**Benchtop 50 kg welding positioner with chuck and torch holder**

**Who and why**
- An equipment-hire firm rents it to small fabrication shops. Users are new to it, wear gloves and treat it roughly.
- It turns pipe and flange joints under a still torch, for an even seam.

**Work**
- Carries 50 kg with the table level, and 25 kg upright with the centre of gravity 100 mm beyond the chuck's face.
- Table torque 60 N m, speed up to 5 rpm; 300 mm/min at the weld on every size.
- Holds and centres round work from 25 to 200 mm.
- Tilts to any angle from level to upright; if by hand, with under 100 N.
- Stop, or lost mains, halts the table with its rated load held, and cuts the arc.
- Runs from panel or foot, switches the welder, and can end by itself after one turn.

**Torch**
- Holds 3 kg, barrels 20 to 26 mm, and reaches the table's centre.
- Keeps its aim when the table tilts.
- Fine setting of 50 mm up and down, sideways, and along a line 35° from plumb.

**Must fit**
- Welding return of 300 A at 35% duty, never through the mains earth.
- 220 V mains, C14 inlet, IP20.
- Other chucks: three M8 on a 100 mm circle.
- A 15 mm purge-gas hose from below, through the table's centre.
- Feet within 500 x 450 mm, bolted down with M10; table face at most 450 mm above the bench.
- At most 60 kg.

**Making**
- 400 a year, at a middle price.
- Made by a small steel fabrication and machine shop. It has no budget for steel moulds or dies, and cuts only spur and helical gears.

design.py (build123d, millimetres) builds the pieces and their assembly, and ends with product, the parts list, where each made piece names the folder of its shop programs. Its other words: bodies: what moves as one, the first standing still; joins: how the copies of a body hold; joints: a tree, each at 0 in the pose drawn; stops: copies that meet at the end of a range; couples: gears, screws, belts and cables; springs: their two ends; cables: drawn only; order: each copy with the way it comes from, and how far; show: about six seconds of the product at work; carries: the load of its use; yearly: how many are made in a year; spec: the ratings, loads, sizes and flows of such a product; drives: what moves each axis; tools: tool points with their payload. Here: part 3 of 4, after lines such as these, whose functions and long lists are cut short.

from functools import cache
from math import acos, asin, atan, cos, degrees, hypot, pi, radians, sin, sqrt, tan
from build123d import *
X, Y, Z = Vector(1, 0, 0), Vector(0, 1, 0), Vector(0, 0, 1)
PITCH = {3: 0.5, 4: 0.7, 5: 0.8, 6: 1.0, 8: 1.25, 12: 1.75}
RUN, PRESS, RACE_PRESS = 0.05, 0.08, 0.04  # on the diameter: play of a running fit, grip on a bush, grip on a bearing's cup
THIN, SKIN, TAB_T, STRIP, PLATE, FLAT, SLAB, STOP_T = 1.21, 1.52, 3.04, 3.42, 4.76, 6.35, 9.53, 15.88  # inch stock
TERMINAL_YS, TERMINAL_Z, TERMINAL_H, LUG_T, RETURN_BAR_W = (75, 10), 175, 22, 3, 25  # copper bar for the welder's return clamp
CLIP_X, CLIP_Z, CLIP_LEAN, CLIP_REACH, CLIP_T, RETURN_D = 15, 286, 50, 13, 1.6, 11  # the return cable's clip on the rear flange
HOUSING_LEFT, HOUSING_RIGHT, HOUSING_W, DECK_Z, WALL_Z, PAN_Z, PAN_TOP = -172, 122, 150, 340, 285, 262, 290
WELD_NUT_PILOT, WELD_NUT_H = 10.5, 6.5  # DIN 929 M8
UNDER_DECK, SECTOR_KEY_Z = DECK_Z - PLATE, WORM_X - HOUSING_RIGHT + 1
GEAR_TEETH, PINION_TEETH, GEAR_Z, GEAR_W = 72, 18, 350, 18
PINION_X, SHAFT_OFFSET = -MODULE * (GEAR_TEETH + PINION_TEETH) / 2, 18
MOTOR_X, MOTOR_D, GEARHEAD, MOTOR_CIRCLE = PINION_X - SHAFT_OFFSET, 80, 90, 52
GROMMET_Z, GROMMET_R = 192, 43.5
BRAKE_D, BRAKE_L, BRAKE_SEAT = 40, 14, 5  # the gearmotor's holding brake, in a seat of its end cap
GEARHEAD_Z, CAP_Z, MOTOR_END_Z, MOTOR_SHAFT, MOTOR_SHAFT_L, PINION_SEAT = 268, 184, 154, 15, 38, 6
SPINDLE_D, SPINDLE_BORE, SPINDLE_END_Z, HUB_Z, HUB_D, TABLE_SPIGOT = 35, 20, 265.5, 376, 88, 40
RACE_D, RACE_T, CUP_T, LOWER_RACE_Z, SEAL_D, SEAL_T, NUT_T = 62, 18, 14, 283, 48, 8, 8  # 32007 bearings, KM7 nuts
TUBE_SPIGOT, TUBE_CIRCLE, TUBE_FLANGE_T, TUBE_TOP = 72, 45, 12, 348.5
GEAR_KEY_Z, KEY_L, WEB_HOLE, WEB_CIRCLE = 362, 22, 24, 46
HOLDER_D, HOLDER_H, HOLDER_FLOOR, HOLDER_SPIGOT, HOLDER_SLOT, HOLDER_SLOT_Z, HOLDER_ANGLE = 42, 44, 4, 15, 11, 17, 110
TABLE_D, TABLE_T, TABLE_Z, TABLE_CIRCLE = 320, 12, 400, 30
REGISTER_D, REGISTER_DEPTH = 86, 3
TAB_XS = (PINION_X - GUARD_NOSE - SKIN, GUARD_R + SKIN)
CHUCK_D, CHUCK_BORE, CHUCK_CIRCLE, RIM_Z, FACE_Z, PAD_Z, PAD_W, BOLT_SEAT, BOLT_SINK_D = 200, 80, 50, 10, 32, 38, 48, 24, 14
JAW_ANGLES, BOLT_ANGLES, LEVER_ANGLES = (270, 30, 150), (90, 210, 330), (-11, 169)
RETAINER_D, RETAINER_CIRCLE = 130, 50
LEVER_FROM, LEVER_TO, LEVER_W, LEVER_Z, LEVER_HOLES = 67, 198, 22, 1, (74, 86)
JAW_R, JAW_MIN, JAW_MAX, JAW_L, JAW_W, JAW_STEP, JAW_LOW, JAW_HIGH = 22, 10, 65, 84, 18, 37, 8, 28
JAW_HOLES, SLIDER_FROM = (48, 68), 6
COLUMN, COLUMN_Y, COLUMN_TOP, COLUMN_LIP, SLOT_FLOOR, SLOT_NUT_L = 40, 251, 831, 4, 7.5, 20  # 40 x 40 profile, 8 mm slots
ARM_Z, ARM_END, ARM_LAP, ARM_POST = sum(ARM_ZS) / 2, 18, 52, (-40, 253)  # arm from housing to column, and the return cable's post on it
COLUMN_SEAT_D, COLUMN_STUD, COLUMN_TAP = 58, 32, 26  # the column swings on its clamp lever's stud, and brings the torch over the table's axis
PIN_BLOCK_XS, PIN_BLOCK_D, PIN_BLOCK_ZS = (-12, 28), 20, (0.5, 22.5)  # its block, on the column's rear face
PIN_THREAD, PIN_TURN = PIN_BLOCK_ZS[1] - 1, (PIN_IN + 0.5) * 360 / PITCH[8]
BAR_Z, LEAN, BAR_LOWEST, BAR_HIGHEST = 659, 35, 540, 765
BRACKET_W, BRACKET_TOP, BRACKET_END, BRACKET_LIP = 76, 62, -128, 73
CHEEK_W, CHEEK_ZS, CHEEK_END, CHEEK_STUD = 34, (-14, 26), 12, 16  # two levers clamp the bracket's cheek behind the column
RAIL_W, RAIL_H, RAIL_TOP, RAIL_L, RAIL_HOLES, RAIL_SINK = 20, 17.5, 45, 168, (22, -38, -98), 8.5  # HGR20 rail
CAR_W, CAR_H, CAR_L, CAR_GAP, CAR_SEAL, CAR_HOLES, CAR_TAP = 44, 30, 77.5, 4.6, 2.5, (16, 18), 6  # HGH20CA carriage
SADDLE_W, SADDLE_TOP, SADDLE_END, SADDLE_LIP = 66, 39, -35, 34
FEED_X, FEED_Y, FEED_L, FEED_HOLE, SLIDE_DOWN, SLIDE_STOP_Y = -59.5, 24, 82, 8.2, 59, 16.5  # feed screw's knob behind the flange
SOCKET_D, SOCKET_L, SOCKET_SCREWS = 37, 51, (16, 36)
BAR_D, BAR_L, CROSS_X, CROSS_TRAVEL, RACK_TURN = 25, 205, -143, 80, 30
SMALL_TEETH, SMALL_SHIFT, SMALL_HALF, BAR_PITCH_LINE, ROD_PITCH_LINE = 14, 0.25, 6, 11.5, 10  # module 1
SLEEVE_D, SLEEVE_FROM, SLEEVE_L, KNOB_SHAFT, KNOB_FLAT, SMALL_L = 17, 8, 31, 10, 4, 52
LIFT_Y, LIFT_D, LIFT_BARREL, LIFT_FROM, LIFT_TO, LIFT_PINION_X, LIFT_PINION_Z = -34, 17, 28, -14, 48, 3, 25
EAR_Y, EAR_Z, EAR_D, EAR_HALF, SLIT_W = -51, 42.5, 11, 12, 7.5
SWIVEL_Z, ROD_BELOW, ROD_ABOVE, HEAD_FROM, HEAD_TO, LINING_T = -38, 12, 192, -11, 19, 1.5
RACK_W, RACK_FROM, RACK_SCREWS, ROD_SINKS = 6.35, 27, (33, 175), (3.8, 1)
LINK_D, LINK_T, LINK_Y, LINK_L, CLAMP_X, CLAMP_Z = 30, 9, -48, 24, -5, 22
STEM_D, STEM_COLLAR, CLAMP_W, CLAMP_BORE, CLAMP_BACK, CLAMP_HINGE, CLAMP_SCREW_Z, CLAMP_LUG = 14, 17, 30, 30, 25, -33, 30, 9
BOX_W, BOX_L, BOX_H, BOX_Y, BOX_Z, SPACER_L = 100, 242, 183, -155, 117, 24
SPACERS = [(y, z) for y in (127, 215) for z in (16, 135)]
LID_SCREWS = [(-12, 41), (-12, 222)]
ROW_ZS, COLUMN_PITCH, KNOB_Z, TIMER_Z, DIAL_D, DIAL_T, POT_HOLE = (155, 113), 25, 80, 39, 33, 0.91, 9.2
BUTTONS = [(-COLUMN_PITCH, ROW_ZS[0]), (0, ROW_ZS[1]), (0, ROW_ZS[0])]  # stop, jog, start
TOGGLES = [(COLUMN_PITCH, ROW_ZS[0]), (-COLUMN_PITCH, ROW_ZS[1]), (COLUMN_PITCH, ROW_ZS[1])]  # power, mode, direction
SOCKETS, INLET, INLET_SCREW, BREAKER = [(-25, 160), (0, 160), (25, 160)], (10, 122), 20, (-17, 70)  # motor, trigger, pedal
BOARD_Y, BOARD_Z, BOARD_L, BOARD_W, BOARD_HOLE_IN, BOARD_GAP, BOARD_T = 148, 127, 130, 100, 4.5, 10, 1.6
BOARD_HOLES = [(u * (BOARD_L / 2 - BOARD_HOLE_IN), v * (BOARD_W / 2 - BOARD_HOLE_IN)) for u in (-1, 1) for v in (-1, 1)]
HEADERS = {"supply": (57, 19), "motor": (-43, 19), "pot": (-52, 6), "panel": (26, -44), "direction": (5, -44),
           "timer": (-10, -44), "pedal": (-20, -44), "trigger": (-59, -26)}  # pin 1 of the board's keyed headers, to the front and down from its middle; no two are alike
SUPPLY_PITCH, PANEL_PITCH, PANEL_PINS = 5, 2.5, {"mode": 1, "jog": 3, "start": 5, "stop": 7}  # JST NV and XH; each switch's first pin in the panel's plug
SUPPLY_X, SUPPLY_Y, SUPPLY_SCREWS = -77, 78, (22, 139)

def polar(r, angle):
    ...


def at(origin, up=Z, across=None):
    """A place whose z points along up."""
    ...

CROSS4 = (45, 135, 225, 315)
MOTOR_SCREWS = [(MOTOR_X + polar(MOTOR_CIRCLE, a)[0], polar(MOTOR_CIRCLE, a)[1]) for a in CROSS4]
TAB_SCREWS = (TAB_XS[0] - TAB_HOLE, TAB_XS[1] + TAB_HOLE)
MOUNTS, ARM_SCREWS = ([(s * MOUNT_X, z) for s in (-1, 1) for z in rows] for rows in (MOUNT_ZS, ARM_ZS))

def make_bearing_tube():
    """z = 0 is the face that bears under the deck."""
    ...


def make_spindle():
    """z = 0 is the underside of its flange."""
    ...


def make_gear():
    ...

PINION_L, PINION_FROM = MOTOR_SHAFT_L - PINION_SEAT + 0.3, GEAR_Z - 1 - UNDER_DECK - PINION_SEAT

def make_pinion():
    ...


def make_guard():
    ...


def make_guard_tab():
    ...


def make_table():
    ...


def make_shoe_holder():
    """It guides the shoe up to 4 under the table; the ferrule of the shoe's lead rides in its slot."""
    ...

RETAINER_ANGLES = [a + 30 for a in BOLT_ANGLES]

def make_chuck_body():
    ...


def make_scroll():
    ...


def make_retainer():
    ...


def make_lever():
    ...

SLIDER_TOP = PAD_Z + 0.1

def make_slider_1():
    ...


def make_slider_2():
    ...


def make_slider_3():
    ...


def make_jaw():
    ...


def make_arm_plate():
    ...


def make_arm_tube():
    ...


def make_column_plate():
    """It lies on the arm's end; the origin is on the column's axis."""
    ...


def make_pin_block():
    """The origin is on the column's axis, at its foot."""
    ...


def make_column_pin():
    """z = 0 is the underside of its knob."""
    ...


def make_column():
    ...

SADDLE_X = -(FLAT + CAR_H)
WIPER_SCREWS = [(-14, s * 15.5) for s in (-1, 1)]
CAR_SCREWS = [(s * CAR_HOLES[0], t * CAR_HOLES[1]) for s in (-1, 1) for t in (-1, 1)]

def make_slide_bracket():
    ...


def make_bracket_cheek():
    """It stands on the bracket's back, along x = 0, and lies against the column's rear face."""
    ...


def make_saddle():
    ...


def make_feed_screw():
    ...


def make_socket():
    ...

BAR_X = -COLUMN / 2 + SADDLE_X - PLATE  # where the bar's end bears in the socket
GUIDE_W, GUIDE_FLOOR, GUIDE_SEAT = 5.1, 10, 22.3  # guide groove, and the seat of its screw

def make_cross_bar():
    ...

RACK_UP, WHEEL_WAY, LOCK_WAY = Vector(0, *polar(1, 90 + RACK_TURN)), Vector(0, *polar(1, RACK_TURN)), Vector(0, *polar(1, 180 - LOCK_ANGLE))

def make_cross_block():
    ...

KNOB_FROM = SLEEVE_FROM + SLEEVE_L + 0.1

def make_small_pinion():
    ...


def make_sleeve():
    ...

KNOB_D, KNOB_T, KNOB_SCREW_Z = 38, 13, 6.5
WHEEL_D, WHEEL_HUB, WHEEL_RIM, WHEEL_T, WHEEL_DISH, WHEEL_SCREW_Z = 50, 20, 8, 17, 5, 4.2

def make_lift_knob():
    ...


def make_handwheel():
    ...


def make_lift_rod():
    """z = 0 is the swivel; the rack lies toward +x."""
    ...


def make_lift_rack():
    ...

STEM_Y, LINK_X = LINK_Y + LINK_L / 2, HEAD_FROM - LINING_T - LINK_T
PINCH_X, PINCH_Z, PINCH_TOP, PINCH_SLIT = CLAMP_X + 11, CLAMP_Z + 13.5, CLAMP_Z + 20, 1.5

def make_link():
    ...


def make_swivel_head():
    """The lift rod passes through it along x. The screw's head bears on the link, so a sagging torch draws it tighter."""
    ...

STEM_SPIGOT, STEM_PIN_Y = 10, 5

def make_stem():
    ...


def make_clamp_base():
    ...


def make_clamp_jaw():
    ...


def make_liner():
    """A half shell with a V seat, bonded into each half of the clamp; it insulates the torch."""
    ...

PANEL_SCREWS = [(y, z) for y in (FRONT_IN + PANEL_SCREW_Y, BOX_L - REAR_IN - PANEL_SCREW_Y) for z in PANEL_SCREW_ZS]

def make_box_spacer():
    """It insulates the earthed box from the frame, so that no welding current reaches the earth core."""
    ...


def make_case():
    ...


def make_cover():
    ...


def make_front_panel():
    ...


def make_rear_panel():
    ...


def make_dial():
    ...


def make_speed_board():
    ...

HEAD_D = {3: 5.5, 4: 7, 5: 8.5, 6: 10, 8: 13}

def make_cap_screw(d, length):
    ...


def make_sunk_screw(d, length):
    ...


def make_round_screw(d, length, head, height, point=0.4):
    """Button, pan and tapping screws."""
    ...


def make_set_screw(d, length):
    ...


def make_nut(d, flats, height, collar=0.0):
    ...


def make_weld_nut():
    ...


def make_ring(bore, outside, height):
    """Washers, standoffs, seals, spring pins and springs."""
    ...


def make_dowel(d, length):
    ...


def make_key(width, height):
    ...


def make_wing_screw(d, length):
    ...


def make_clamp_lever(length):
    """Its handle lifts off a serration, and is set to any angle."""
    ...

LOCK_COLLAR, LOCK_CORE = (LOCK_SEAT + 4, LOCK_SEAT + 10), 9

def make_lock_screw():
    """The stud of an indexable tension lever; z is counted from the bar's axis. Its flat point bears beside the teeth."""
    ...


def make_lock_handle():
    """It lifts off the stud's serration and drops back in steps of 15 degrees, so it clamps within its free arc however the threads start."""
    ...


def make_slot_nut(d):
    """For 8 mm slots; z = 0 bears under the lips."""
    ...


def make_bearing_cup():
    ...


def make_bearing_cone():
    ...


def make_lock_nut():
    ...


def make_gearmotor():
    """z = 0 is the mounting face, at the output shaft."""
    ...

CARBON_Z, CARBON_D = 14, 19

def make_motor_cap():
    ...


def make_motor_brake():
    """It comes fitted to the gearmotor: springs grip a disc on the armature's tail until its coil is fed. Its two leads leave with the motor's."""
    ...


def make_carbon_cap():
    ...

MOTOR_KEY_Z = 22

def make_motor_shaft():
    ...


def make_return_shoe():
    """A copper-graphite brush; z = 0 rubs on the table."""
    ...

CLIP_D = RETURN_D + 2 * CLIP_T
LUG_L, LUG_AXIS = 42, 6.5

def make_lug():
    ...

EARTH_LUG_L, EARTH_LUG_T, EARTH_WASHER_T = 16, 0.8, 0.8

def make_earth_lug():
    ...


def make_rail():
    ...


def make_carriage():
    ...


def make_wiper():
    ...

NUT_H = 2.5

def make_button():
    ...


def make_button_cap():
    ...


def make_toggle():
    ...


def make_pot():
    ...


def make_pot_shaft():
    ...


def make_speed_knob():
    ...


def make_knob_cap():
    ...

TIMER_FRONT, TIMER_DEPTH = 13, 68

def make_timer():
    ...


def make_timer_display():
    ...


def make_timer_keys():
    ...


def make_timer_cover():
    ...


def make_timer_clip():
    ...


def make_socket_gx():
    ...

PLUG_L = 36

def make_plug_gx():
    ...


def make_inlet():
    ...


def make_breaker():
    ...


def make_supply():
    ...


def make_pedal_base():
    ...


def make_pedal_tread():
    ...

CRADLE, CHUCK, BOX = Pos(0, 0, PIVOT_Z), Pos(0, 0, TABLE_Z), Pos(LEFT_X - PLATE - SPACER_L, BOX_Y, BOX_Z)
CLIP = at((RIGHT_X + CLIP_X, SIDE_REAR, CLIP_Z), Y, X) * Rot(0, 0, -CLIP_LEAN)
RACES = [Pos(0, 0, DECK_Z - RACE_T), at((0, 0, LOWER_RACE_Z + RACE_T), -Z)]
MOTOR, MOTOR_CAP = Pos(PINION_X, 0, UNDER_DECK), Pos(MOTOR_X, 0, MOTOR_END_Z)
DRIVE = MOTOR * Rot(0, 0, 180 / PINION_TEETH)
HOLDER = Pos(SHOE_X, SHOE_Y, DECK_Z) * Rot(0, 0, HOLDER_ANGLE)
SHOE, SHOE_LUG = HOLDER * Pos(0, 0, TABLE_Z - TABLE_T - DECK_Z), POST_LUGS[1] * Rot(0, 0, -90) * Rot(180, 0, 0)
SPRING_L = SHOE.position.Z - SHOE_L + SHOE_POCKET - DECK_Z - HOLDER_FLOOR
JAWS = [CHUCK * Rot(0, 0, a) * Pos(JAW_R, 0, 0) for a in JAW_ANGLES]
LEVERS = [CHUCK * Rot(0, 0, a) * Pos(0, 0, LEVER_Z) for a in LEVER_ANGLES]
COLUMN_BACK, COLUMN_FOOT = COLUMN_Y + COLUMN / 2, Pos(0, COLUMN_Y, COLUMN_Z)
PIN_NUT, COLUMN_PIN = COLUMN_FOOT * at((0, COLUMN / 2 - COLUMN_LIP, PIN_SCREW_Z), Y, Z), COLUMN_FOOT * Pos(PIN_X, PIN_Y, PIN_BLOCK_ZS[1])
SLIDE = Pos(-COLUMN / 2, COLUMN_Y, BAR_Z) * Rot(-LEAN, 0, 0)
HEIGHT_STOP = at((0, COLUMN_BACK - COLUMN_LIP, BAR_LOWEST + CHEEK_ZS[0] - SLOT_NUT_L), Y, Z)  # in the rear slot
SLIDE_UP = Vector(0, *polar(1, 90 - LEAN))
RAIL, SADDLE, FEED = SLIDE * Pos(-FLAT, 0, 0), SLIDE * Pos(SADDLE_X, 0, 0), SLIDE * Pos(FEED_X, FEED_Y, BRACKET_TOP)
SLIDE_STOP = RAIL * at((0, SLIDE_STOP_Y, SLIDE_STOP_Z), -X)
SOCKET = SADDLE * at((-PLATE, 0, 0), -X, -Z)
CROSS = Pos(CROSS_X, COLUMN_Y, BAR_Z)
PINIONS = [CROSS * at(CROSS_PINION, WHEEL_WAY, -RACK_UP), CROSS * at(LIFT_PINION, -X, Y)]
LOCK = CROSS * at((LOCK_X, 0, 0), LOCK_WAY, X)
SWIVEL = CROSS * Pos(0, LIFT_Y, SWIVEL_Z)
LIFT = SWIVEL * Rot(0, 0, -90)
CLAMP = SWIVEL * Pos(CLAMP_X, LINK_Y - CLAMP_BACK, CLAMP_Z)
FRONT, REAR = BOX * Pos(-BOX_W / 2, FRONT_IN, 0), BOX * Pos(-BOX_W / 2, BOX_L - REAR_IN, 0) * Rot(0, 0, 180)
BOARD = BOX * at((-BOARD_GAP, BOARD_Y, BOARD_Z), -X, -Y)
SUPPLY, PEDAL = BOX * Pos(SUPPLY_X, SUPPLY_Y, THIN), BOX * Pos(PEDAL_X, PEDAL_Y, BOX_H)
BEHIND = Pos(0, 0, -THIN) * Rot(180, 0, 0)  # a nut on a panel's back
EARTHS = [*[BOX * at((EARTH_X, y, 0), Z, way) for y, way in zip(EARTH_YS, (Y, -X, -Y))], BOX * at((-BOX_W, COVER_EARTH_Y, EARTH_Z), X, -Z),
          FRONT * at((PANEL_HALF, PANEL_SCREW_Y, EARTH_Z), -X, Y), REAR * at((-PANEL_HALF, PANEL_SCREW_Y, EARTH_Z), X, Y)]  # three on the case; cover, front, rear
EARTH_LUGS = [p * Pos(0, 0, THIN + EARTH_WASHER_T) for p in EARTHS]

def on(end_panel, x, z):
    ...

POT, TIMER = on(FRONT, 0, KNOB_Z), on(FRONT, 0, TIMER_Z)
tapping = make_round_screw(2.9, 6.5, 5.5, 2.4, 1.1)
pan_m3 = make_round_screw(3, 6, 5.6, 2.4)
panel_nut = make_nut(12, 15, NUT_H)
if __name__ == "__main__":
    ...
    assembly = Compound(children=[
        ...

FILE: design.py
        Pos(0, 0, UNDER_DECK) * make_bearing_tube(),  # Bearing tube-1
        *[Pos(*polar(TUBE_CIRCLE, a), DECK_Z) * make_cap_screw(6, 16) for a in CROSS4],  # Tube screw
        *[p * make_bearing_cup() for p in RACES],  # Bearing cup
        *[p * make_bearing_cone() for p in RACES],  # Bearing cone
        Pos(0, 0, TUBE_TOP - SEAL_T) * make_ring(SEAL_D, RACE_D, SEAL_T),  # Spindle seal-1
        Pos(0, 0, HUB_Z) * make_spindle(),  # Spindle-1
        at((SPINDLE_D / 2 - 5, 0, GEAR_KEY_Z), X, Z) * make_key(10, 8),  # Gear key-1
        Pos(0, 0, GEAR_Z) * make_gear(),  # Gear-1
        *[Pos(0, 0, LOWER_RACE_Z - k * NUT_T) * make_lock_nut() for k in (1, 2)],  # Lock nut
        MOTOR * make_gearmotor(),  # Gearmotor-1
        MOTOR_CAP * make_motor_cap(),  # Motor end cap-1
        MOTOR_CAP * Pos(0, 0, BRAKE_SEAT) * make_motor_brake(),  # Motor brake-1
        *[MOTOR_CAP * at((0, s * (MOTOR_D / 2 - 6), CARBON_Z), s * Y) * make_carbon_cap() for s in (-1, 1)],  # Carbon cap
        DRIVE * make_motor_shaft(),  # Gearmotor shaft-1
        *[Pos(x, y, DECK_Z) * make_cap_screw(6, 16) for x, y in MOTOR_SCREWS],  # Motor screw
        DRIVE * at((MOTOR_SHAFT / 2 - 3, 0, MOTOR_KEY_Z), X, Z) * make_key(5, 5),  # Pinion key-1
        DRIVE * Pos(0, 0, PINION_SEAT) * make_pinion(),  # Pinion-1
        DRIVE * Pos(0, 0, PINION_SEAT + PINION_L) * make_ring(5.5, 22, 1.5),  # Pinion washer-1
        DRIVE * Pos(0, 0, PINION_SEAT + PINION_L + 1.5) * make_cap_screw(5, 10),  # Pinion screw-1
        Pos(0, 0, DECK_Z) * make_guard(),  # Guard-1
        *[at((x, 0, DECK_Z), Z, s * X) * make_guard_tab() for x, s in zip(TAB_XS, (-1, 1))],  # Guard tab
        *[Pos(x, 0, DECK_Z + TAB_T) * make_ring(4.3, 9, 0.8) for x in TAB_SCREWS],  # Guard washer
        *[Pos(x, 0, DECK_Z + TAB_T + 0.8) * make_cap_screw(4, 8) for x in TAB_SCREWS],  # Guard screw
        HOLDER * make_shoe_holder(),  # Shoe holder-1
        HOLDER * at((0, 0, -PLATE), -Z) * make_nut(16, 24, 8),  # Holder nut-1
        HOLDER * Pos(0, 0, HOLDER_FLOOR) * make_ring(14.4, 18, SPRING_L),  # Shoe spring-1
        SHOE * make_return_shoe(),  # Return shoe-1
        SHOE_LUG * make_lug(),  # Shoe lug-1
        Pos(0, 0, TABLE_Z - TABLE_T) * make_table(),  # Table-1
        *[Pos(*polar(TABLE_CIRCLE, a), TABLE_Z - REGISTER_DEPTH) * make_sunk_screw(8, 20) for a in CROSS4],  # Table screw

        CHUCK * make_chuck_body(),  # Chuck body-1
        CHUCK * make_scroll(),  # Scroll-1
        CHUCK * make_retainer(),  # Retainer-1
        *[CHUCK * at(polar(RETAINER_CIRCLE, a), -Z) * make_sunk_screw(4, 12) for a in RETAINER_ANGLES],  # Retainer screw
        *[p * make_lever() for p in LEVERS],  # Lever
        *[p * at((r, 0, 0), -Z) * make_sunk_screw(4, 12) for p in LEVERS for r in LEVER_HOLES],  # Lever screw
        JAWS[0] * make_slider_1(),  # Slider one-1
        JAWS[1] * make_slider_2(),  # Slider two-1
        JAWS[2] * make_slider_3(),  # Slider three-1
        *[p * Pos(0, 0, SLIDER_TOP) * make_jaw() for p in JAWS],  # Jaw
        *[p * Pos(x, 0, SLIDER_TOP + JAW_LOW) * make_sunk_screw(5, 16) for p in JAWS for x in JAW_HOLES],  # Jaw screw
        *[CHUCK * Pos(*polar(CHUCK_CIRCLE, a), BOLT_SEAT) * make_cap_screw(8, 35) for a in BOLT_ANGLES],  # Chuck bolt

        at((0, HOUSING_W / 2, ARM_Z), Y, X) * make_arm_plate(),  # Arm plate-1
        at((0, HOUSING_W / 2 + FLAT, ARM_Z), Y, X) * make_arm_tube(),  # Arm tube-1
        COLUMN_FOOT * Pos(0, 0, -SLAB) * make_column_plate(),  # Column plate-1
        *[at((x, HOUSING_W / 2 + FLAT, z), Y) * make_cap_screw(8, 20) for x, z in ARM_SCREWS],  # Arm screw
        COLUMN_FOOT * make_column(),  # Column-1
        COLUMN_FOOT * make_pin_block(),  # Pin block-1
        PIN_NUT * make_slot_nut(8),  # Pin nut-1
        PIN_NUT * Pos(0, 0, COLUMN_LIP + PIN_BLOCK_D) * make_cap_screw(8, 30),  # Pin block screw-1
        COLUMN_PIN * make_column_pin(),  # Column pin-1
        COLUMN_FOOT * at((0, 0, -SLAB), -Z, Y) * make_clamp_lever(COLUMN_STUD),  # Column lever-1
        HEIGHT_STOP * make_slot_nut(6),  # Height stop-1
        HEIGHT_STOP * Pos(0, 0, 10 + SLOT_FLOOR + COLUMN_LIP - COLUMN / 2) * make_set_screw(6, 10),  # Height stop screw-1
        SLIDE * make_slide_bracket(),  # Slide bracket-1
        at((-COLUMN / 2, COLUMN_BACK + FLAT, BAR_Z), -Y, X) * make_bracket_cheek(),  # Bracket cheek-1
        *[at((0, COLUMN_BACK - COLUMN_LIP, BAR_Z + z), Y, Z) * make_slot_nut(8) for z in CHEEK_ZS[::-1]],  # Bracket nut
        *[at((0, COLUMN_BACK + FLAT, BAR_Z + z), Y, way) * make_clamp_lever(CHEEK_STUD) for z, way in zip(CHEEK_ZS[::-1], (Z, -Z))],  # Bracket screw
        RAIL * make_rail(),  # Rail-1
        *[RAIL * at((RAIL_SINK - RAIL_H, 0, z), -X) * make_cap_screw(5, 14) for z in RAIL_HOLES],  # Rail screw
        RAIL * make_carriage(),  # Carriage-1
        *[RAIL * Pos(0, 0, z) * make_wiper() for z in (-CAR_L / 2, CAR_L / 2 - CAR_SEAL)],  # Carriage wiper
        *[RAIL * at((x, y, s * CAR_L / 2), s * Z) * make_round_screw(3, 8, 5.7, 1.65) for s in (-1, 1) for x, y in WIPER_SCREWS],  # Wiper screw
        *[SLIDE_STOP * Pos(0, 0, 1.6 * k) * make_ring(6.4, 12, 1.6) for k in (0, 1)],  # Stop washer
        SLIDE_STOP * Pos(0, 0, 3.2) * make_cap_screw(6, 10),  # Slide stop-1
        SADDLE * make_saddle(),  # Saddle-1
        *[SADDLE * at((-PLATE, y, z), -X) * make_cap_screw(5, 10) for y, z in CAR_SCREWS],  # Saddle screw
        SADDLE * at((FEED_X - SADDLE_X, FEED_Y, SADDLE_TOP), Z, X) * make_weld_nut(),  # Saddle nut-1
        FEED * make_feed_screw(),  # Feed screw-1
        FEED * at((0, 0, -FLAT - 0.1), -Z) * make_nut(8, 13, 6.8, 2.4),  # Feed nut-1
        SOCKET * make_socket(),  # Socket-1
        *[SOCKET * at(((BAR_D - RUN) / 2 + 8, 0, z), X) * make_cap_screw(6, 8) for z in SOCKET_SCREWS],  # Socket screw

        at((BAR_X, COLUMN_Y, BAR_Z), -X, RACK_UP) * make_cross_bar(),  # Cross bar-1
        CROSS * make_cross_block(),  # Cross block-1
        CROSS * at(-RACK_UP * GUIDE_SEAT, -RACK_UP) * make_cap_screw(5, 12),  # Guide screw-1
        *[p * make_small_pinion() for p in PINIONS],  # Rack pinion
        *[p * Pos(0, 0, SLEEVE_FROM) * make_sleeve() for p in PINIONS],  # Sleeve
        PINIONS[0] * Pos(0, 0, KNOB_FROM) * make_handwheel(),  # Handwheel-1
        PINIONS[0] * at((-KNOB_FLAT - 6, 0, KNOB_FROM + WHEEL_SCREW_Z), -X) * make_set_screw(5, 6),  # Handwheel screw-1
        PINIONS[1] * Pos(0, 0, KNOB_FROM) * make_lift_knob(),  # Lift knob-1
        PINIONS[1] * at((-KNOB_FLAT - 12, 0, KNOB_FROM + KNOB_SCREW_Z), -X) * make_set_screw(5, 12),  # Knob screw-1
        LOCK * make_lock_screw(),  # Lock screw-1
        LOCK * make_lock_handle(),  # Lock handle-1
        CROSS * at((EAR_HALF, EAR_Y, EAR_Z), X, (0, 1, 2)) * make_wing_screw(5, 25),  # Lift wing screw-1
        LIFT * make_lift_rod(),  # Lift rod-1
        LIFT * make_lift_rack(),  # Lift rack-1
        LIFT * at((ROD_SINKS[0] - LIFT_D / 2, 0, RACK_SCREWS[0]), -X) * make_cap_screw(3, 14),  # Rack screw-1
        LIFT * at((ROD_SINKS[1] - LIFT_D / 2, 0, RACK_SCREWS[1]), -X) * make_cap_screw(3, 16),  # Rack stop screw-1
        SWIVEL * make_link(),  # Link-1
        SWIVEL * at((0, 0, 0), X, Z) * make_swivel_head(),  # Swivel head-1
        SWIVEL * at((HEAD_FROM, 0, 0), -X) * make_ring(8.5, LINK_D, LINING_T),  # Friction washer-1
        SWIVEL * at((LINK_X, 0, 0), -X) * make_ring(8.4, 16, 1.6),  # Swivel washer-1
        SWIVEL * at((LINK_X - 1.6, 0, 0), -X, Y) * make_wing_screw(8, 40),  # Swivel wing screw-1
        SWIVEL * at((PINCH_X, STEM_Y, PINCH_Z), X, (0, 1, 1)) * make_wing_screw(5, 20),  # Stem wing screw-1
        CLAMP * at((0, CLAMP_BACK, 0), Y, X) * make_stem(),  # Stem-1
        CLAMP * at((-CLAMP_W / 2, CLAMP_BACK - STEM_PIN_Y, 0), X) * make_ring(1.8, 3, CLAMP_W),  # Stem pin-1
        CLAMP * make_clamp_base(),  # Clamp base-1
        CLAMP * make_clamp_jaw(),  # Clamp jaw-1
        CLAMP * at((-CLAMP_W / 2, 0, CLAMP_HINGE), X) * make_ring(3, 5, CLAMP_W),  # Hinge pin-1
        *[CLAMP * at((0, 0, 0), X, way) * make_liner() for way in (-Z, Z)],  # Liner
        CLAMP * at((0, -CLAMP_LUG, CLAMP_SCREW_Z), -Y, (2, 0, 1)) * make_wing_screw(6, 30),  # Clamp wing screw-1

        *[BOX * at((0, y, z), X) * make_box_spacer() for y, z in SPACERS],  # Box spacer
        *[BOX * at((SPACER_L + PLATE, y, z), X) * make_cap_screw(6, 16) for y, z in SPACERS],  # Spacer screw
        BOX * make_case(),  # Case-1
        *[BOX * at((-THIN, y, z), -X) * make_round_screw(6, 10, 10.5, 3.3) for y, z in SPACERS],  # Case screw
        BOX * make_cover(),  # Cover-1
        FRONT * make_front_panel(),  # Front panel-1
        REAR * make_rear_panel(),  # Rear panel-1
        *[BOX * at((0, y, z), X) * tapping for y, z in PANEL_SCREWS],  # Panel screw
        *[BOX * at((-BOX_W, y, z), -X) * tapping for y, z in PANEL_SCREWS],  # Cover screw
        *[BOX * Pos(x, y, BOX_H) * tapping for x, y in LID_SCREWS],  # Lid screw
        *[p * make_dowel(4, 10) for p in EARTHS],  # Earth stud
        *[p * Pos(0, 0, THIN) * make_ring(4.3, 8, EARTH_WASHER_T) for p in EARTHS],  # Earth washer
        *[p * make_earth_lug() for p in EARTH_LUGS],  # Earth lug
        *[p * Pos(0, 0, EARTH_LUG_T) * make_nut(4, 7, 3.2) for p in EARTH_LUGS],  # Earth nut
        *[BOARD * Pos(u, v, -BOARD_GAP) * make_ring(3, 4.2, BOARD_GAP) for u, v in BOARD_HOLES],  # Standoff
        BOARD * make_speed_board(),  # Speed board-1
        *[BOARD * Pos(u, v, BOARD_T) * pan_m3 for u, v in BOARD_HOLES],  # Board screw
        SUPPLY * make_supply(),  # Power supply-1
        *[SUPPLY * at((0, y, -THIN), -Z) * pan_m3 for y in SUPPLY_SCREWS],  # Supply screw
        *[on(FRONT, *p) * make_button() for p in BUTTONS[:2]],  # Red button
        *[on(FRONT, *p) * make_button_cap() for p in BUTTONS[:2]],  # Red cap
        on(FRONT, *BUTTONS[2]) * make_button(),  # Green button-1
        on(FRONT, *BUTTONS[2]) * make_button_cap(),  # Green cap-1
        *[on(FRONT, *p) * BEHIND * panel_nut for p in BUTTONS],  # Button nut
        *[on(FRONT, *p) * make_toggle() for p in TOGGLES[:2]],  # Toggle switch
        on(FRONT, *TOGGLES[2]) * make_toggle(),  # Direction switch-1
        *[on(FRONT, *p) * panel_nut for p in TOGGLES],  # Toggle nut
        POT * make_pot(),  # Potentiometer-1
        POT * make_pot_shaft(),  # Potentiometer shaft-1
        POT * make_dial(),  # Dial-1
        POT * Pos(0, 0, DIAL_T) * make_nut(9, 12, NUT_H),  # Dial nut-1
        POT * make_speed_knob(),  # Speed knob-1
        POT * make_knob_cap(),  # Knob cap-1
        TIMER * make_timer(),  # Timer-1
        TIMER * make_timer_display(),  # Timer display-1
        TIMER * make_timer_keys(),  # Timer keys-1
        TIMER * make_timer_cover(),  # Timer cover-1
        TIMER * make_timer_clip(),  # Timer clip-1
        on(REAR, *SOCKETS[0]) * make_socket_gx(),  # Motor socket-1
        on(REAR, *SOCKETS[1]) * make_socket_gx(),  # Trigger socket-1
        on(REAR, *SOCKETS[2]) * make_socket_gx(),  # Pedal socket-1
        *[on(REAR, *p) * BEHIND * make_nut(16, 19, NUT_H) for p in SOCKETS],  # Socket nut
        on(REAR, *SOCKETS[0]) * make_plug_gx(),  # Motor plug-1
        on(REAR, *SOCKETS[1]) * make_plug_gx(),  # Trigger plug-1
        on(REAR, *SOCKETS[2]) * make_plug_gx(),  # Pedal plug-1
        on(REAR, *INLET) * make_inlet(),  # Mains inlet-1
        *[on(REAR, *INLET) * Pos(s * INLET_SCREW, 0, 3) * make_round_screw(2.9, 9.5, 5.5, 2.4, 1.1) for s in (-1, 1)],  # Inlet screw
        on(REAR, *BREAKER) * make_breaker(),  # Breaker-1
        on(REAR, *BREAKER) * panel_nut,  # Breaker nut-1
        PEDAL * make_pedal_base(),  # Pedal base-1
        PEDAL * make_pedal_tread(),  # Pedal tread-1
    ])


# ---------------------------------------------------------------- product
BLUE, BLACK, OXIDE, ZINC = "#0a9fe8 paint", "#26272b paint", "blackened steel", "zinc steel"
S235, DC01, C45, FREE, ALU, IRON = "mild steel S235", "steel DC01", "steel C45", "free-cutting steel 11SMnPb30", "aluminium 6061-T6", "cast iron"


def copies(name, *numbers):
    """copies("Foot", 2) names Foot-1 and Foot-2; with two numbers, that run of copies."""
    return [f"{name}-{k}" for k in range(numbers[0] if len(numbers) > 1 else 1, numbers[-1] + 1)]


def named(names):
    return [n if n[0] == "@" or n[-1].isdigit() else n + "-1" for n in (names.split(", ") if isinstance(names, str) else names)]


def put(names, way=None, travel=40, **words):
    return {"put": named(names), **({"from": list(way), "travel": travel} if way is not None else {}), **words}


def group(name, *steps):
    return {"group": name, "steps": list(steps)}


def thread(male, d, start, end, pitch=None):
    return {"male": male, "d": d, "pitch": pitch or PITCH[d], "from": list(start), "to": list(end)}


def unit(name, finish, grams, *threads, **words):
    return {"bought": name, "finish": finish, "grams": grams, **({"threads": list(threads)} if threads else {}), **words}


def wing_screw(d, length):
    return unit(f"wing screw DIN 316 M{d}x{length}", ZINC, round(0.35 * d * d), thread(True, d, (0, 0, 0), (0, 0, -length)), material="steel")


def spot(place, *offset):
    return (place * Pos(*offset)).position if offset else place.position


def cable(d, finish, start, *between, end, bodies=()):
    """From one terminal to another, each a place whose z points along the cable as it leaves; bodies carry its first points."""
    points = [start.position, *map(Vector, between), end.position]
    ways = [start.z_axis.direction, *[((c - b).normalized() + (b - a).normalized()).normalized() for a, b, c in zip(points, points[1:], points[2:])], -end.z_axis.direction]
    return {"d": d, "finish": finish, "through": [[body, list(point), list(way)] for body, point, way in zip([*bodies, *["frame"] * len(points)], points, ways)]}


MADE = {
    "Foot": (S235, BLUE), "Foot pad": ("phenolic laminate", "brown plastic"), "Foot bush": ("phenolic laminate", "brown plastic"), "Left plate": (S235, BLUE), "Right plate": (S235, BLUE), "Tie rod": (FREE, OXIDE), "Return bar": ("copper", "copper"),
    "Pivot boss": (FREE, OXIDE), "Pivot bush": ("phosphor bronze", "bronze"), "Pivot disc": (FREE, OXIDE),
    "Worm block": (S235, OXIDE), "Thrust block": (S235, OXIDE), "Worm bush": ("phosphor bronze", "bronze"), "Worm": (C45, OXIDE),
    "Crank spacer": (FREE, OXIDE), "Crank": (S235, OXIDE), "Stop base": (S235, BLUE), "Stop pin": (C45, OXIDE),
    "Housing": (S235, BLACK), "End plate": (S235, BLACK), "Pan": (DC01, BLACK), "Left stub": (C45, OXIDE), "Right stub": (C45, OXIDE),
    "Sector": (C45, OXIDE), "Sector spacer": (FREE, OXIDE), "Bearing tube": (IRON, IRON), "Spindle": (C45, OXIDE), "Gear": (C45, OXIDE), "Pinion": (C45, OXIDE),
    "Guard": (DC01, BLUE), "Guard tab": (DC01, BLUE), "Shoe holder": ("phenolic laminate", "#33261e plastic"),
    "Shoe spring": ("stainless steel 304", "stainless steel"), "Table": (S235, OXIDE),
    "Chuck body": (IRON, "#1c6b52 paint"), "Scroll": (C45, OXIDE), "Retainer": (S235, OXIDE), "Lever": (S235, OXIDE),
    "Slider one": (C45, OXIDE), "Slider two": (C45, OXIDE), "Slider three": (C45, OXIDE), "Jaw": ("alloy steel 42CrMo4", OXIDE),
    "Arm plate": (S235, BLACK), "Arm tube": (S235, BLACK), "Column plate": (S235, BLACK), "Pin block": (S235, OXIDE), "Column pin": (FREE, ZINC), "Column": ("aluminium 6063-T6", "aluminium"),
    "Slide bracket": (S235, BLUE), "Bracket cheek": (S235, BLUE), "Saddle": (S235, BLUE), "Socket": (S235, BLUE), "Feed screw": (FREE, ZINC), "Cross bar": (C45, "chrome"),
    "Cross block": ("aluminium A356", "aluminium"), "Rack pinion": (C45, OXIDE), "Sleeve": ("brass C360", "nickel"), "Handwheel": (ALU, "aluminium"), "Lift knob": (ALU, "aluminium"),
    "Lift rod": (C45, "chrome"), "Lift rack": ("brass C360", "brass"),
    "Link": (ALU, "aluminium"), "Swivel head": (ALU, "aluminium"), "Stem": (FREE, ZINC), "Clamp base": (ALU, "aluminium"), "Clamp jaw": (ALU, "aluminium"), "Liner": ("phenolic laminate", "brown plastic"),
    "Box spacer": ("phenolic laminate", "black plastic"), "Case": (DC01, BLUE), "Cover": (DC01, BLUE), "Front panel": (DC01, "#dfe8f6 paint"), "Rear panel": (DC01, BLUE),
    "Dial": ("aluminium 5052-H32", "aluminium"), "Speed board": ("FR4", "green plastic")}
PLANNED = {"Feed screw": [thread(True, 8, (0, 0, -4), (0, 0, -FEED_L))], "Column pin": [thread(True, 8, (0, 0, -1), (0, 0, -PIN_THREAD))]}
STANDARD = {
    "ISO4762 M3x14": "Rack screw", "ISO4762 M3x16": "Rack stop screw", "ISO4762 M4x8": "Guard screw", "ISO4762 M4x10": "Boss screw",
    "ISO4762 M5x10": "Pinion screw, Saddle screw", "ISO4762 M5x12": "Guide screw", "ISO4762 M5x14": "Rail screw",
    "ISO4762 M6x8": "Socket screw", "ISO4762 M6x10": "Slide stop", "ISO4762 M6x12": "Crank screw", "ISO4762 M6x16": "Block screw, Tube screw, Motor screw, Spacer screw",
    "ISO4762 M8x12": "Bar screw", "ISO4762 M8x14": "Post screw, Lug screw", "ISO4762 M8x20": "Rod screw, Arm screw, Disc screw", "ISO4762 M8x30": "Pin block screw", "ISO4762 M8x35": "Chuck bolt",
    "ISO10642 M4x12": "Retainer screw, Lever screw", "ISO10642 M5x16": "Jaw screw", "ISO10642 M6x16": "Stub screw", "ISO10642 M8x20": "Table screw",
    "ISO7380 M3x8": "Wiper screw", "ISO7380 M4x10": "Pan screw", "ISO7380 M5x6": "Clip screw", "ISO7380 M6x10": "Case screw", "ISO7045 M3x6": "Board screw, Supply screw",
    "TAPPING 2.9x6.5": "Panel screw, Cover screw, Lid screw", "TAPPING 2.9x9.5": "Inlet screw",
    "ISO4026 M5x6": "Handwheel screw", "ISO4026 M5x12": "Knob screw", "ISO4026 M6x10": "Height stop screw", "ISO7089 M4": "Guard washer", "ISO7089 M6": "Stop washer", "ISO7089 M8": "Swivel washer, Disc washer",
    "ISO4032 M4": "Earth nut", "ISO4035 M16x1.5": "Holder nut", "ISO7040 M8": "Feed nut",
    "ISO2338 5x14": "Block dowel", "STANDOFF M3x10": "Standoff", "STUD M4x10": "Earth stud"}
GEARMOTOR = "DC gear motor 24 V 120 W, 90 mm frame, 90:1, 20 rpm, output 20 N m, with enclosed power-off brake 0.32 N m on the armature, coil 24 V 0.21 A"
BEARING, GUIDE = "tapered roller bearing 32007 35x62x18", "linear ball guide HGR20 x 168 with carriage HGH20CA"
RED, GREEN = "push button switch 12 mm red 24 V 1 A, changeover", "push button switch 12 mm green 24 V 1 A"
SPEED_POT, LAP_TIMER, FOOT_SWITCH = "potentiometer RV24 4k7 0.5 W", "digital timer relay 48x48 24 V", "foot switch TFS-1 250 V 10 A"
TENSION_LEVER, SPEED_KNOB = "indexable tension lever M8x16 with ball end, flat point", "push-on knob 25 with aluminium cap, for a knurled 6 mm shaft"
PORTS = {"Motor": "4-pin 5 A", "Trigger": "3-pin 7 A", "Pedal": "2-pin 7 A"}  # no plug fits another's socket
BUSH_12 = thread(True, 12, (0, 0, -THIN), (0, 0, 10 - THIN), 0.75)
NUT_12 = unit("panel nut M12x0.75", "nickel", 1.5, thread(False, 12, (0, 0, 0), (0, 0, NUT_H), 0.75), material="brass")
BOUGHT = {
    "Gearmotor": unit(GEARMOTOR, "#1b2c52 paint", 3500, *[thread(False, 6, (x - PINION_X, y, 0), (x - PINION_X, y, -16)) for x, y in MOTOR_SCREWS]),
    "Motor end cap": unit(GEARMOTOR, "#dcdad5 paint", 250, *[thread(False, CARBON_D, (0, s * MOTOR_D / 2, CARBON_Z), (0, s * (MOTOR_D / 2 - 6), CARBON_Z), 1) for s in (-1, 1)]),
    "Motor brake": unit(GEARMOTOR, "#dcdad5 paint", 100),
    "Carbon cap": unit("screw cap M19x1 for a carbon brush", "black plastic", 5, thread(True, CARBON_D, (0, 0, 6), (0, 0, 0), 1)),
    "Gearmotor shaft": unit(GEARMOTOR, "steel", 130, thread(False, 5, (0, 0, MOTOR_SHAFT_L), (0, 0, MOTOR_SHAFT_L - 12))),
    "Bearing cup": unit(BEARING, "steel", 80), "Bearing cone": unit(BEARING, "steel", 145),
    "Spindle seal": unit("radial shaft seal 48x62x8 NBR", "black rubber", 14, material="rubber NBR"),
    "Lock nut": unit("bearing lock nut KM7 M35x1.5", "steel", 53, thread(False, SPINDLE_D, (0, 0, 0), (0, 0, NUT_T), 1.5), material="steel"),
    "Sector key": unit("parallel key DIN 6885 A 8x7x22", "steel", 9, material="steel"), "Gear key": unit("parallel key DIN 6885 A 10x8x22", "steel", 12, material="steel"),
    "Pinion key": unit("parallel key DIN 6885 A 5x5x22", "steel", 4, material="steel"),
    "Crank washer": unit("shaft end washer 6.6x22x3", ZINC, 8, material="steel"), "Pinion washer": unit("shaft end washer 5.5x22x1.5", ZINC, 4, material="steel"),
    "Spring washer": unit("spring lock washer DIN 127 M8", OXIDE, 1.6, material="steel"),
    "Crank grip": unit("revolving handle DIN 98 M8", "black plastic", 55, thread(True, 8, (0, 0, 0), (0, 0, -9))),
    **{name: unit("weld nut DIN 929 M8", "steel", 5, thread(False, 8, (0, 0, 0), (0, 0, WELD_NUT_H)), material="steel") for name in ("Arm nut", "Saddle nut")},
    "Hinge pin": unit("spring pin ISO 8752 5x30", OXIDE, 3, material="steel"), "Stem pin": unit("spring pin ISO 8752 3x30", OXIDE, 1, material="steel"),
    "Friction washer": unit("friction lining washer 8.5x30x1.5, friction 0.45", "#4a4038 plastic", 2),
    "Earth lug": unit("ring terminal M4, 2.5 mm2", "nickel", 1, material="copper"), "Earth washer": unit("toothed lock washer DIN 6797 M4", ZINC, 0.2, material="steel"),
    **{name: unit("cable lug 35 mm2 M8", "copper", 22, material="copper") for name in ("Shoe lug", "Post lug")},
    "Return shoe": unit("copper-graphite earthing brush 30 x 26, 300 A, with a sleeved 35 mm2 braid", "#7a4a34 paint", 90, material="copper"),
    "Cable clip": unit("cable clip DIN 3016 11 x 12, rubber lined", ZINC, 6, material="steel"),
    **{name: unit(f"adjustable clamping lever 63, M8x{n}", "black paint", grams, thread(True, 8, (0, 0, 0), (0, 0, -n)), material="steel") for name, n, grams in (("Column lever", COLUMN_STUD, 80), ("Bracket screw", CHEEK_STUD, 75))},
    "Lock screw": unit(TENSION_LEVER, "chrome", 20, thread(True, 8, (0, 0, BAR_D / 2 + 2), (0, 0, LOCK_COLLAR[0])), material="steel"), "Lock handle": unit(TENSION_LEVER, "chrome", 50, material="steel"),
    "Return post": unit("standoff insulator 25 x 22, M8", "#8c2a1c plastic", 28, thread(False, 8, (0, 0, 0), (0, 0, 9.8)), thread(False, 8, (0, 0, TERMINAL_H), (0, 0, TERMINAL_H - 9.8))),
    **{name: unit(f"slot nut 8 M{d}", ZINC, 12, thread(False, d, (0, 0, 2.5), (0, 0, -6)), material="steel") for name, d in (("Bracket nut", 8), ("Pin nut", 8), ("Height stop", 6))},
    "Rail": unit(GUIDE, "steel", 350), "Carriage wiper": unit(GUIDE, "#d02035 plastic", 4),
    "Carriage": unit(GUIDE, "#20262c paint", 290, *[thread(False, 5, (-CAR_H, y, z), (CAR_TAP - CAR_H, y, z)) for y, z in CAR_SCREWS],
                     *[thread(False, 3, (x, y, s * (CAR_L / 2 - CAR_SEAL)), (x, y, s * (CAR_L / 2 - CAR_SEAL - 7))) for s in (-1, 1) for x, y in WIPER_SCREWS]),
    "Lift wing screw": wing_screw(5, 25), "Swivel wing screw": wing_screw(8, 40), "Stem wing screw": wing_screw(5, 20), "Clamp wing screw": wing_screw(6, 30),
    "Power supply": unit("power supply 220 V to 24 V 6.5 A 156 W", "aluminium", 480, *[thread(False, 3, (0, y, 0), (0, y, 6)) for y in SUPPLY_SCREWS]),
    **{f"{colour} button": unit(name, "black plastic", 6, thread(True, 12, (0, 0, 0), (0, 0, -12), 0.75)) for colour, name in (("Red", RED), ("Green", GREEN))},
    "Red cap": unit(RED, "#ee2430 plastic", 1), "Green cap": unit(GREEN, "#0c8a3c plastic", 1),
    "Toggle switch": unit("toggle switch two-pole changeover 250 V 15 A", "nickel", 25, BUSH_12), "Direction switch": unit("toggle switch two-pole on-off-on 250 V 15 A", "nickel", 25, BUSH_12),
    "Button nut": NUT_12, "Toggle nut": NUT_12, "Breaker nut": NUT_12,
    "Dial nut": unit("panel nut M9x0.75", "nickel", 1, thread(False, 9, (0, 0, 0), (0, 0, NUT_H), 0.75), material="brass"),
    "Potentiometer": unit(SPEED_POT, "steel", 18, thread(True, 9, (0, 0, -THIN), (0, 0, 6), 0.75)), "Potentiometer shaft": unit(SPEED_POT, "steel", 4),
    "Speed knob": unit(SPEED_KNOB, "black plastic", 7), "Knob cap": unit(SPEED_KNOB, "aluminium", 0.3),
    "Timer": unit(LAP_TIMER, "#c4c8d2 plastic", 120), "Timer display": unit(LAP_TIMER, "#6e2a36 plastic", 2), "Timer keys": unit(LAP_TIMER, "#5f666e plastic", 4), "Timer cover": unit(LAP_TIMER, "clear", 7),
    "Timer clip": unit("panel mounting clip 48x48", "black plastic", 6),
    **{f"{use} socket": unit(f"keyed panel socket GX16 {kind}", "nickel", 9, thread(True, 16, (0, 0, 0), (0, 0, -8), 1), thread(True, 16, (0, 0, 1.5), (0, 0, 7), 1)) for use, kind in PORTS.items()},
    "Socket nut": unit("panel nut M16x1", "nickel", 2, thread(False, 16, (0, 0, 0), (0, 0, NUT_H), 1), material="brass"),
    **{f"{use} plug": unit(f"keyed cable plug GX16 {kind} with cord grip", "nickel", 16, thread(False, 16, (0, 0, 2.5), (0, 0, 7), 1)) for use, kind in PORTS.items()},
    "Mains inlet": unit("mains inlet IEC 60320 C14 250 V 10 A", "black plastic", 12),
    "Breaker": unit("resettable fuse, thermal circuit breaker 250 V 3 A", "black plastic", 14, BUSH_12),
    "Pedal base": unit(FOOT_SWITCH, "black plastic", 90), "Pedal tread": unit(FOOT_SWITCH, "#2b3038 plastic", 50)}

SLIDERS, JAW_WAYS = ("Slider one", "Slider two", "Slider three"), [Vector(polar(1, a)) for a in JAW_ANGLES]
RACK_RATIO, SLIDE_BACK = pi * SMALL_TEETH / 360, BRACKET_TOP - FLAT - 9.3 - WELD_NUT_H - SADDLE_TOP
COLUMN_SWING = 124  # there the lever meets the arm; at 65, with the cross slide out, the clamp stands over the table's axis
LIFT_UP, LIFT_DOWN = LIFT_FROM - SWIVEL_Z - LINK_D / 2, RACK_SCREWS[1] + SWIVEL_Z - LIFT_TO - HEAD_D[3] / 2


def joint(name, kind, base, moves, where, axis, travel=None, **words):
    return {"name": name, "type": kind, "on": base, "moves": moves, "at": list(where), "axis": list(axis), **({"range": list(travel)} if travel else {}), **words}


def turns(travel, ratio):
    return [t / ratio for t in travel]


def pivot_steps(k, inward):
    return [group(f"pivot {k}", put(f"Pivot boss-{k}"), put(f"Pivot bush-{k}", inward, 20)), put(f"@pivot {k}", inward, 20), put(copies("Boss screw", 4 * k - 3, 4 * k), inward, 20)]


def disc_steps(k, outward):
    return [put(f"{name}-{k}", outward, 25) for name in ("Pivot disc", "Disc washer", "Spring washer", "Disc screw")]


def pinion_steps(k, way, knob, screw, screw_way):
    return [group(f"pinion {k}", put(f"Rack pinion-{k}"), put(f"Sleeve-{k}", way, 50), put(knob, way, 20), put(screw, screw_way, 25)), put(f"@pinion {k}", way, 45)]


def earth_steps(way, *numbers):
    return [put([f"Earth {part}-{k}" for k in numbers], s * way, 12) for part, s in (("stud", -1), ("washer", 1), ("lug", 1), ("nut", 1))]


# Screws on what turns or shakes go in with threadlocker; the spindle's nuts are locked against each other.
ORDER = [
    put("Foot-1"), put("Left plate", Z), put("Foot pad-1", -Z, 20), put(copies("Foot bush", 2), Z, 30), *pivot_steps(1, X), put(copies("Tie rod", 2), X), put(copies("Rod screw", 2), -X, 25),
    group("cradle", put("Housing"), put(copies("Arm nut", 4), -Y, 10), put("End plate-1", -X, 20), put("End plate-2", X, 20),
          put("Bearing tube", -Z, 60), put(copies("Tube screw", 4), Z, 20),
          put("Bearing cup-1, Bearing cone-1", Z), put("Spindle seal", Z, 20),
          put("Gearmotor, Gearmotor shaft, Motor end cap, Motor brake", -Z, 120), put(copies("Motor screw", 4), Z, 20), put("Carbon cap-1", -Y, 10), put("Carbon cap-2", Y, 10),
          put("Pinion key", (*polar(1, 180 / PINION_TEETH), 0), 10), put("Pinion", Z), put("Pinion washer", Z, 10), put("Pinion screw", Z, 15),
          group("spindle", put("Spindle"), put("Gear key", X, 10), put("Gear", -Z, 120)), put("@spindle", Z, 120),
          put("Bearing cup-2, Bearing cone-2", -Z), put("Lock nut-1", -Z, 25), put("Lock nut-2", -Z, 15),
          group("guard", put("Guard"), put("Guard tab-1", -X, 10), put("Guard tab-2", X, 10)), put("@guard", Z, 65), put(copies("Guard washer", 2), Z, 10), put(copies("Guard screw", 2), Z, 15),
          put("Shoe holder", Z, 20), put("Holder nut", -Z, 20), put("Shoe spring", Z, 45), put("Return shoe", Z, 30),
          put("Pan", -Z, 150), put(copies("Pan screw", 4), -Z, 15),
          put("Left stub", -X, 15), put(copies("Stub screw", 4), -X, 20), put("Right stub", X, 15), put(copies("Stub screw", 5, 8), X, 20),
          put("Sector key", -Z, 10), put("Sector", X, 65), put("Sector spacer", X)),
    put("@cradle", X), *disc_steps(1, -X),
    group("right frame", put("Foot-2"), put("Right plate", Z), put("Stop base", -X, 10), put("Foot pad-2", -Z, 20), put(copies("Foot bush", 3, 4), Z, 30), *pivot_steps(2, -X), put("Stop pin", -X, 25),
          put(copies("Return post", 2), X, 10), put(copies("Post screw", 2), -X, 15), put("Return bar", X, 10), put("Bar screw", X, 15)),
    put("@right frame", X, 50), put(copies("Rod screw", 3, 4), X, 25), *disc_steps(2, X),
    group("worm", put("Worm"),
          group("front block", put("Worm block"), put("Worm bush-1", Y, 25)), put("@front block", -Y, 30),
          group("rear block", put("Thrust block"), put("Worm bush-2", -Y, 25), put("Worm bush-3", Y, 25)), put("@rear block", Y, 120)),
    put("@worm", path=[[0, 0, -12], [-60, 0, 0]]), put(copies("Block dowel", 3), X, 20), put(copies("Block screw", 6), X, 20),
    put("Crank spacer", Y, 85), put("Crank", Y, 15), put("Crank washer", Y, 10), put("Crank screw", Y, 15), put("Crank grip", Y, 15),
    group("box", put("Case"), put(copies("Standoff", 4), X, 15), *earth_steps(Z, 1, 2, 3), put(copies("Box spacer", 4), X, 10), put(copies("Case screw", 4), -X, 15),
          put("Speed board", -X, 15), put(copies("Board screw", 4), -X, 10), put("Power supply", -X), put(copies("Supply screw", 2), -Z, 10),
          group("rear", put("Rear panel"), *earth_steps(-X, 6), put([f"{use} socket" for use in PORTS], Y), put(copies("Socket nut", 3), -Y), put("Mains inlet", Y), put(copies("Inlet screw", 2), Y, 15),
                put("Breaker", -Y), put("Breaker nut", Y)),
          put("@rear", Y), put(copies("Panel screw", 3, 4), X, 10),
          group("front", put("Front panel"), *earth_steps(-X, 5),
                put("Red button-1, Red cap-1", -Y), put("Red button-2, Red cap-2", -Y), put("Green button, Green cap", -Y), put(copies("Button nut", 3), Y),
                put("Toggle switch-1, Toggle switch-2, Direction switch", Y), put(copies("Toggle nut", 3), -Y),
                put("Potentiometer, Potentiometer shaft", Y), put("Dial", -Y), put("Dial nut", -Y), put("Speed knob, Knob cap", -Y),
                put("Timer, Timer display, Timer keys, Timer cover", -Y, 80), put("Timer clip", Y, 80)),
          put("@front", -Y, 80), put(copies("Panel screw", 2), X, 10),
          group("cover", put("Cover"), *earth_steps(X, 4)), put("@cover", -X, 110), put(copies("Cover screw", 4), -X, 10), put(copies("Lid screw", 2), Z, 10)),
    put("@box", -X), put(copies("Spacer screw", 4), X, 20),
    put("Table", Z, 20), put(copies("Table screw", 4), Z, 25),
    group("chuck", put("Chuck body"), *[put(s, way, 90) for s, way in zip(SLIDERS, JAW_WAYS)], put("Scroll", -Z, 25), put("Retainer", -Z, 10), put(copies("Retainer screw", 3), -Z, 15),
          put(copies("Lever", 2), -Z, 10), put(copies("Lever screw", 4), -Z, 15), put(copies("Jaw", 3), Z, 10), put(copies("Jaw screw", 6), Z, 20)),
    put("@chuck", Z), put(copies("Chuck bolt", 3), Z, 45),
    group("arm", put("Arm plate"), put("Arm tube", Y, 10), put("Column plate", Z, 10), put("Return post-3", Y, 10), put("Post screw-3", -Y, 15)),
    put("@arm", Y), put(copies("Arm screw", 4), Y, 25), put("Shoe lug", Y, 20), put("Post lug-2", Y, 10), put("Lug screw-2", Y, 15),
    put("Post lug", X, 10), put("Lug screw", X, 15), put("Cable clip", Y, 10), put("Clip screw", Y, 10),
    group("column", put("Column"), put("Pin nut", -Z, 30), put("Pin block", Y, 15), put("Pin block screw", Y, 40), put("Column pin", Z, 40), put("Height stop", Z, 350), put("Height stop screw", Y, 15), put("Bracket nut-2", Z, 200), put("Bracket nut-1", Z, 160)),
    put("@column", Z, 10), put("Column lever", -Z, 35),
    group("bracket", put("Slide bracket"), put("Bracket cheek", X, 10)), put("@bracket", Y, 10), put(copies("Bracket screw", 2), Y, 20),
    put("Rail", -X, 20), put(copies("Rail screw", 3), -X, 25), put("Carriage, Carriage wiper-1, Carriage wiper-2", -SLIDE_UP, 170),
    put(copies("Wiper screw", 2), -SLIDE_UP, 10), put(copies("Wiper screw", 3, 4), SLIDE_UP, 9), put("Stop washer-1", -X, 12), put("Stop washer-2", -X, 12), put("Slide stop", -X, 12),
    group("saddle", put("Saddle"), put("Socket", -X, 10), put("Saddle nut", SLIDE_UP, 5)), put("@saddle", -X, 10), put(copies("Saddle screw", 4), -X, 15),
    put("Feed nut", -X, 25), put("Feed screw", SLIDE_UP, 100),
    group("holder", put("Cross block"), put("Cross bar", X, 160), put("Guide screw", -RACK_UP, 15),
          group("lift", put("Lift rod"), put("Lift rack", -Y, 10), put("Rack screw, Rack stop screw", Y, 20)), put("@lift", Z, 110),
          *pinion_steps(1, WHEEL_WAY, "Handwheel", "Handwheel screw", RACK_UP), *pinion_steps(2, -X, "Lift knob", "Knob screw", -Y),
          put("Lift wing screw", X, 30), put("Lock screw, Lock handle", LOCK_WAY, 20),
          group("clamp", put("Link"), put("Stem", Y), put("Stem wing screw", X, 25), put("Clamp base", -Y, 15), put("Stem pin", -X, 35),
                put("Liner-1", -Y, 20), group("clamp jaw", put("Clamp jaw"), put("Liner-2", Y, 20)), put("@clamp jaw", -Y, 25), put("Hinge pin", -X, 35), put("Clamp wing screw", -Y, 35)),
          put("Swivel head", -Z), put("Friction washer", -X, 5), put("@clamp", -Z, 90), put("Swivel washer", -X, 10), put("Swivel wing screw", -X, 45)),
    put("@holder", -X, 55), put(copies("Socket screw", 2), -SLIDE_UP, 12),
    put([f"{use} plug" for use in PORTS], Y, 15), put("Pedal base, Pedal tread", Z, 20)]


def behind(end_panel, where, depth, across=0, up=0):
    """A terminal on the back of a panel part."""
    return on(end_panel, *where) * at((across, up, -depth), -Z)


def header(name, pin=0, height=6):
    u, v = HEADERS[name]
    return BOARD * Pos(u, -v - pin, BOARD_T + height)


def panel_pin(switch):
    return header("panel") * Pos((PANEL_PINS[switch] - 1) * PANEL_PITCH, 0, 0)


def terminal(height):
    return SUPPLY * at((0, 7, height), X)


def inside(d, colour, start, *between, end):
    return cable(d, colour + " plastic", start, *[spot(BOX, *p) for p in between], end=end)


def earth(k):
    return EARTH_LUGS[k - 1] * at((EARTH_LUG_L, 0, 2.4), X)


def lug_end(lug):
    return lug * at((LUG_L, 0, LUG_AXIS), X)


TOGGLE_BACK, CLIP_EYE = THIN + 24, CLIP * at((CLIP_REACH, 0, CLIP_D / 2 + 0.2), -Y)
# Supply rails
#   220 V, 1 A: inlet, 3 A breaker in the live core, two-pole power switch, power supply. Cores of 0.75 mm2.
#   Earth: from the inlet to a stud of its own on the case; from two more studs there to the power supply, the cover and both panels.
#   24 V, 6.5 A: power supply to the board's J1, behind a 4 A fuse; 3.8 A at most is drawn. Cores of 1.5 mm2. Over 26.5 V a resistor on the board takes what the motor feeds back.
#   12 V, 25 mA: regulator on the board, for the speed regulator and the gate driver. 5 V, 1 mA: the speed regulator's reference.
#   Welding return, 300 A: table, brush, its braid to the post on the arm, 35 mm2 cable, insulated bar on the right plate, which the welder's clamp grips. So it need not cross the bearings.
#   The frame carries only 24 V, and the box's spacers insulate it from the mains earth.
# Drives and inputs
#   Table motor, 2.8 A, limited to 3.45 A: half bridge with ramp and IR compensation, run relay K1, reversing relay K3, pins 1 and 2 of J2, motor socket, plug, 4 x 1 mm2 cable with a loop for the tilt.
#   Motor brake, 24 V 0.21 A: K1's second pole, freewheel diode D7, pins 3 and 4 of J2, motor socket and plug, and the other two cores of the motor's cable.
#   At rest, and without power, K1 lays a 2.2 ohm brake resistor across the motor and opens the brake's coil, so the brake holds the table.
#   Stop button: pins 7 and 8 of the panel's plug J4; it opens the coils of all four relays, which cuts the arc, and cuts and brakes the motor.
#   Direction switch: J5; its middle position stops as the button does, and K1 waits 0.3 s before it closes again, so the motor is never reversed at speed.
#   Speed pot: J3. Mode switch, jog button and start button: pins 1 to 6 of J4. Timer, with its supply: J6. Pedal: plug, pedal socket, J7.
#   Welder's trigger: relay K4, J8, trigger socket; its plug takes the user's lead. There are no encoders or fans.
CABLES = [
    inside(2.3, "brown", behind(REAR, INLET, 20, -7), (-45, 200, 100), end=behind(REAR, BREAKER, THIN + 22, 0, 8)),

    inside(2.3, "brown", behind(REAR, BREAKER, THIN + 22, 0, -8), (-52, 190, 80), (-72, 150, 135), (-66, 90, 168), end=behind(FRONT, TOGGLES[0], TOGGLE_BACK, 4, 9)),
    inside(2.3, "blue", behind(REAR, INLET, 20, 7), (-76, 160, 145), (-72, 86, 170), end=behind(FRONT, TOGGLES[0], TOGGLE_BACK, -4, 9)),
    inside(2.3, "brown", behind(FRONT, TOGGLES[0], TOGGLE_BACK, 4), (-32, 60, 128), (-48, 83, 86), end=terminal(80)),
    inside(2.3, "blue", behind(FRONT, TOGGLES[0], TOGGLE_BACK, -4), (-40, 58, 132), (-53, 83, 95), end=terminal(88)),
    inside(2.3, "green", behind(REAR, INLET, 20, 0, 4), (-55, 200, 108), (-52, 214, 40), (-40, 222, 10), end=earth(1)),
    inside(2.3, "green", earth(2), (-57, 140, 18), (-54, 96, 62), end=terminal(72)),
    inside(2.3, "green", earth(2), (-57, 156, 16), (-30, 185, 55), (-8, 200, 82), end=earth(6)),
    inside(2.3, "green", earth(3), (-22, 82, 14), (-12, 66, 70), end=earth(5)),
    inside(2.3, "green", earth(3), (-52, 77, 12), (-80, 66, 12), (-92, 56, 35), end=earth(4)),
    inside(2.8, "red", terminal(42), (-46, 88, 62), (-46, 90, 96), end=header("supply", 0, 9)),
    inside(2.8, "black", terminal(34), (-41, 92, 54), (-40, 94, 88), end=header("supply", SUPPLY_PITCH, 9)),
    inside(5.5, "grey", header("motor", 0, 9), (-44, 194, 118), (-36, 200, 150), end=behind(REAR, SOCKETS[0], 13)),
    inside(3.5, "white", header("direction"), (-42, 128, 158), (-38, 80, 120), end=behind(FRONT, TOGGLES[2], TOGGLE_BACK)),
    inside(3, "white", panel_pin("stop"), (-45, 92, 168), (-70, 62, 157), end=behind(FRONT, BUTTONS[0], 26)),
    inside(3, "white", panel_pin("start"), (-46, 98, 162), end=behind(FRONT, BUTTONS[2], 26)),
    inside(3, "white", panel_pin("jog"), (-50, 104, 152), (-52, 70, 118), end=behind(FRONT, BUTTONS[1], 26)),
    inside(3, "white", panel_pin("mode"), (-56, 110, 154), (-72, 70, 118), end=behind(FRONT, TOGGLES[1], TOGGLE_BACK)),
    inside(4, "white", header("timer"), (-52, 154, 140), (-46, 132, 60), (-38, 104, 33), end=behind(FRONT, (0, TIMER_Z), TIMER_DEPTH, 12, -8)),
    inside(3.5, "white", header("pot"), (-50, 180, 104), (-52, 115, 76), (-44, 55, 75), end=behind(FRONT, (0, KNOB_Z), 14, 0, -6)),
    inside(3, "white", header("pedal"), (-55, 182, 168), end=behind(REAR, SOCKETS[2], 13)),
    inside(3, "white", header("trigger"), (-36, 205, 150), (-47, 210, 158), end=behind(REAR, SOCKETS[1], 13)),
    cable(6.5, "black rubber", at((MOTOR_X - GROMMET_R, 0, GROMMET_Z), -X), (-174, 14, 178), (-176, 40, 148), (-160, 66, 122), (-142, 88, 140), (-160, 106, 160), (-182, 120, 132), (-212, 150, 150), (-236, 172, 235),
          end=on(REAR, *SOCKETS[0]) * Pos(0, 0, PLUG_L), bodies=["cradle"]),
    cable(4.5, "black rubber", PEDAL * at((0, 114, 9), Y), (-262, 52, 307), (-236, 66, 306), (-216, 74, 296), (-210, 78, 250), (-210, 78, 125), (-235, 100, 80), (-295, 160, 150),
          end=on(REAR, *SOCKETS[2]) * Pos(0, 0, PLUG_L)),
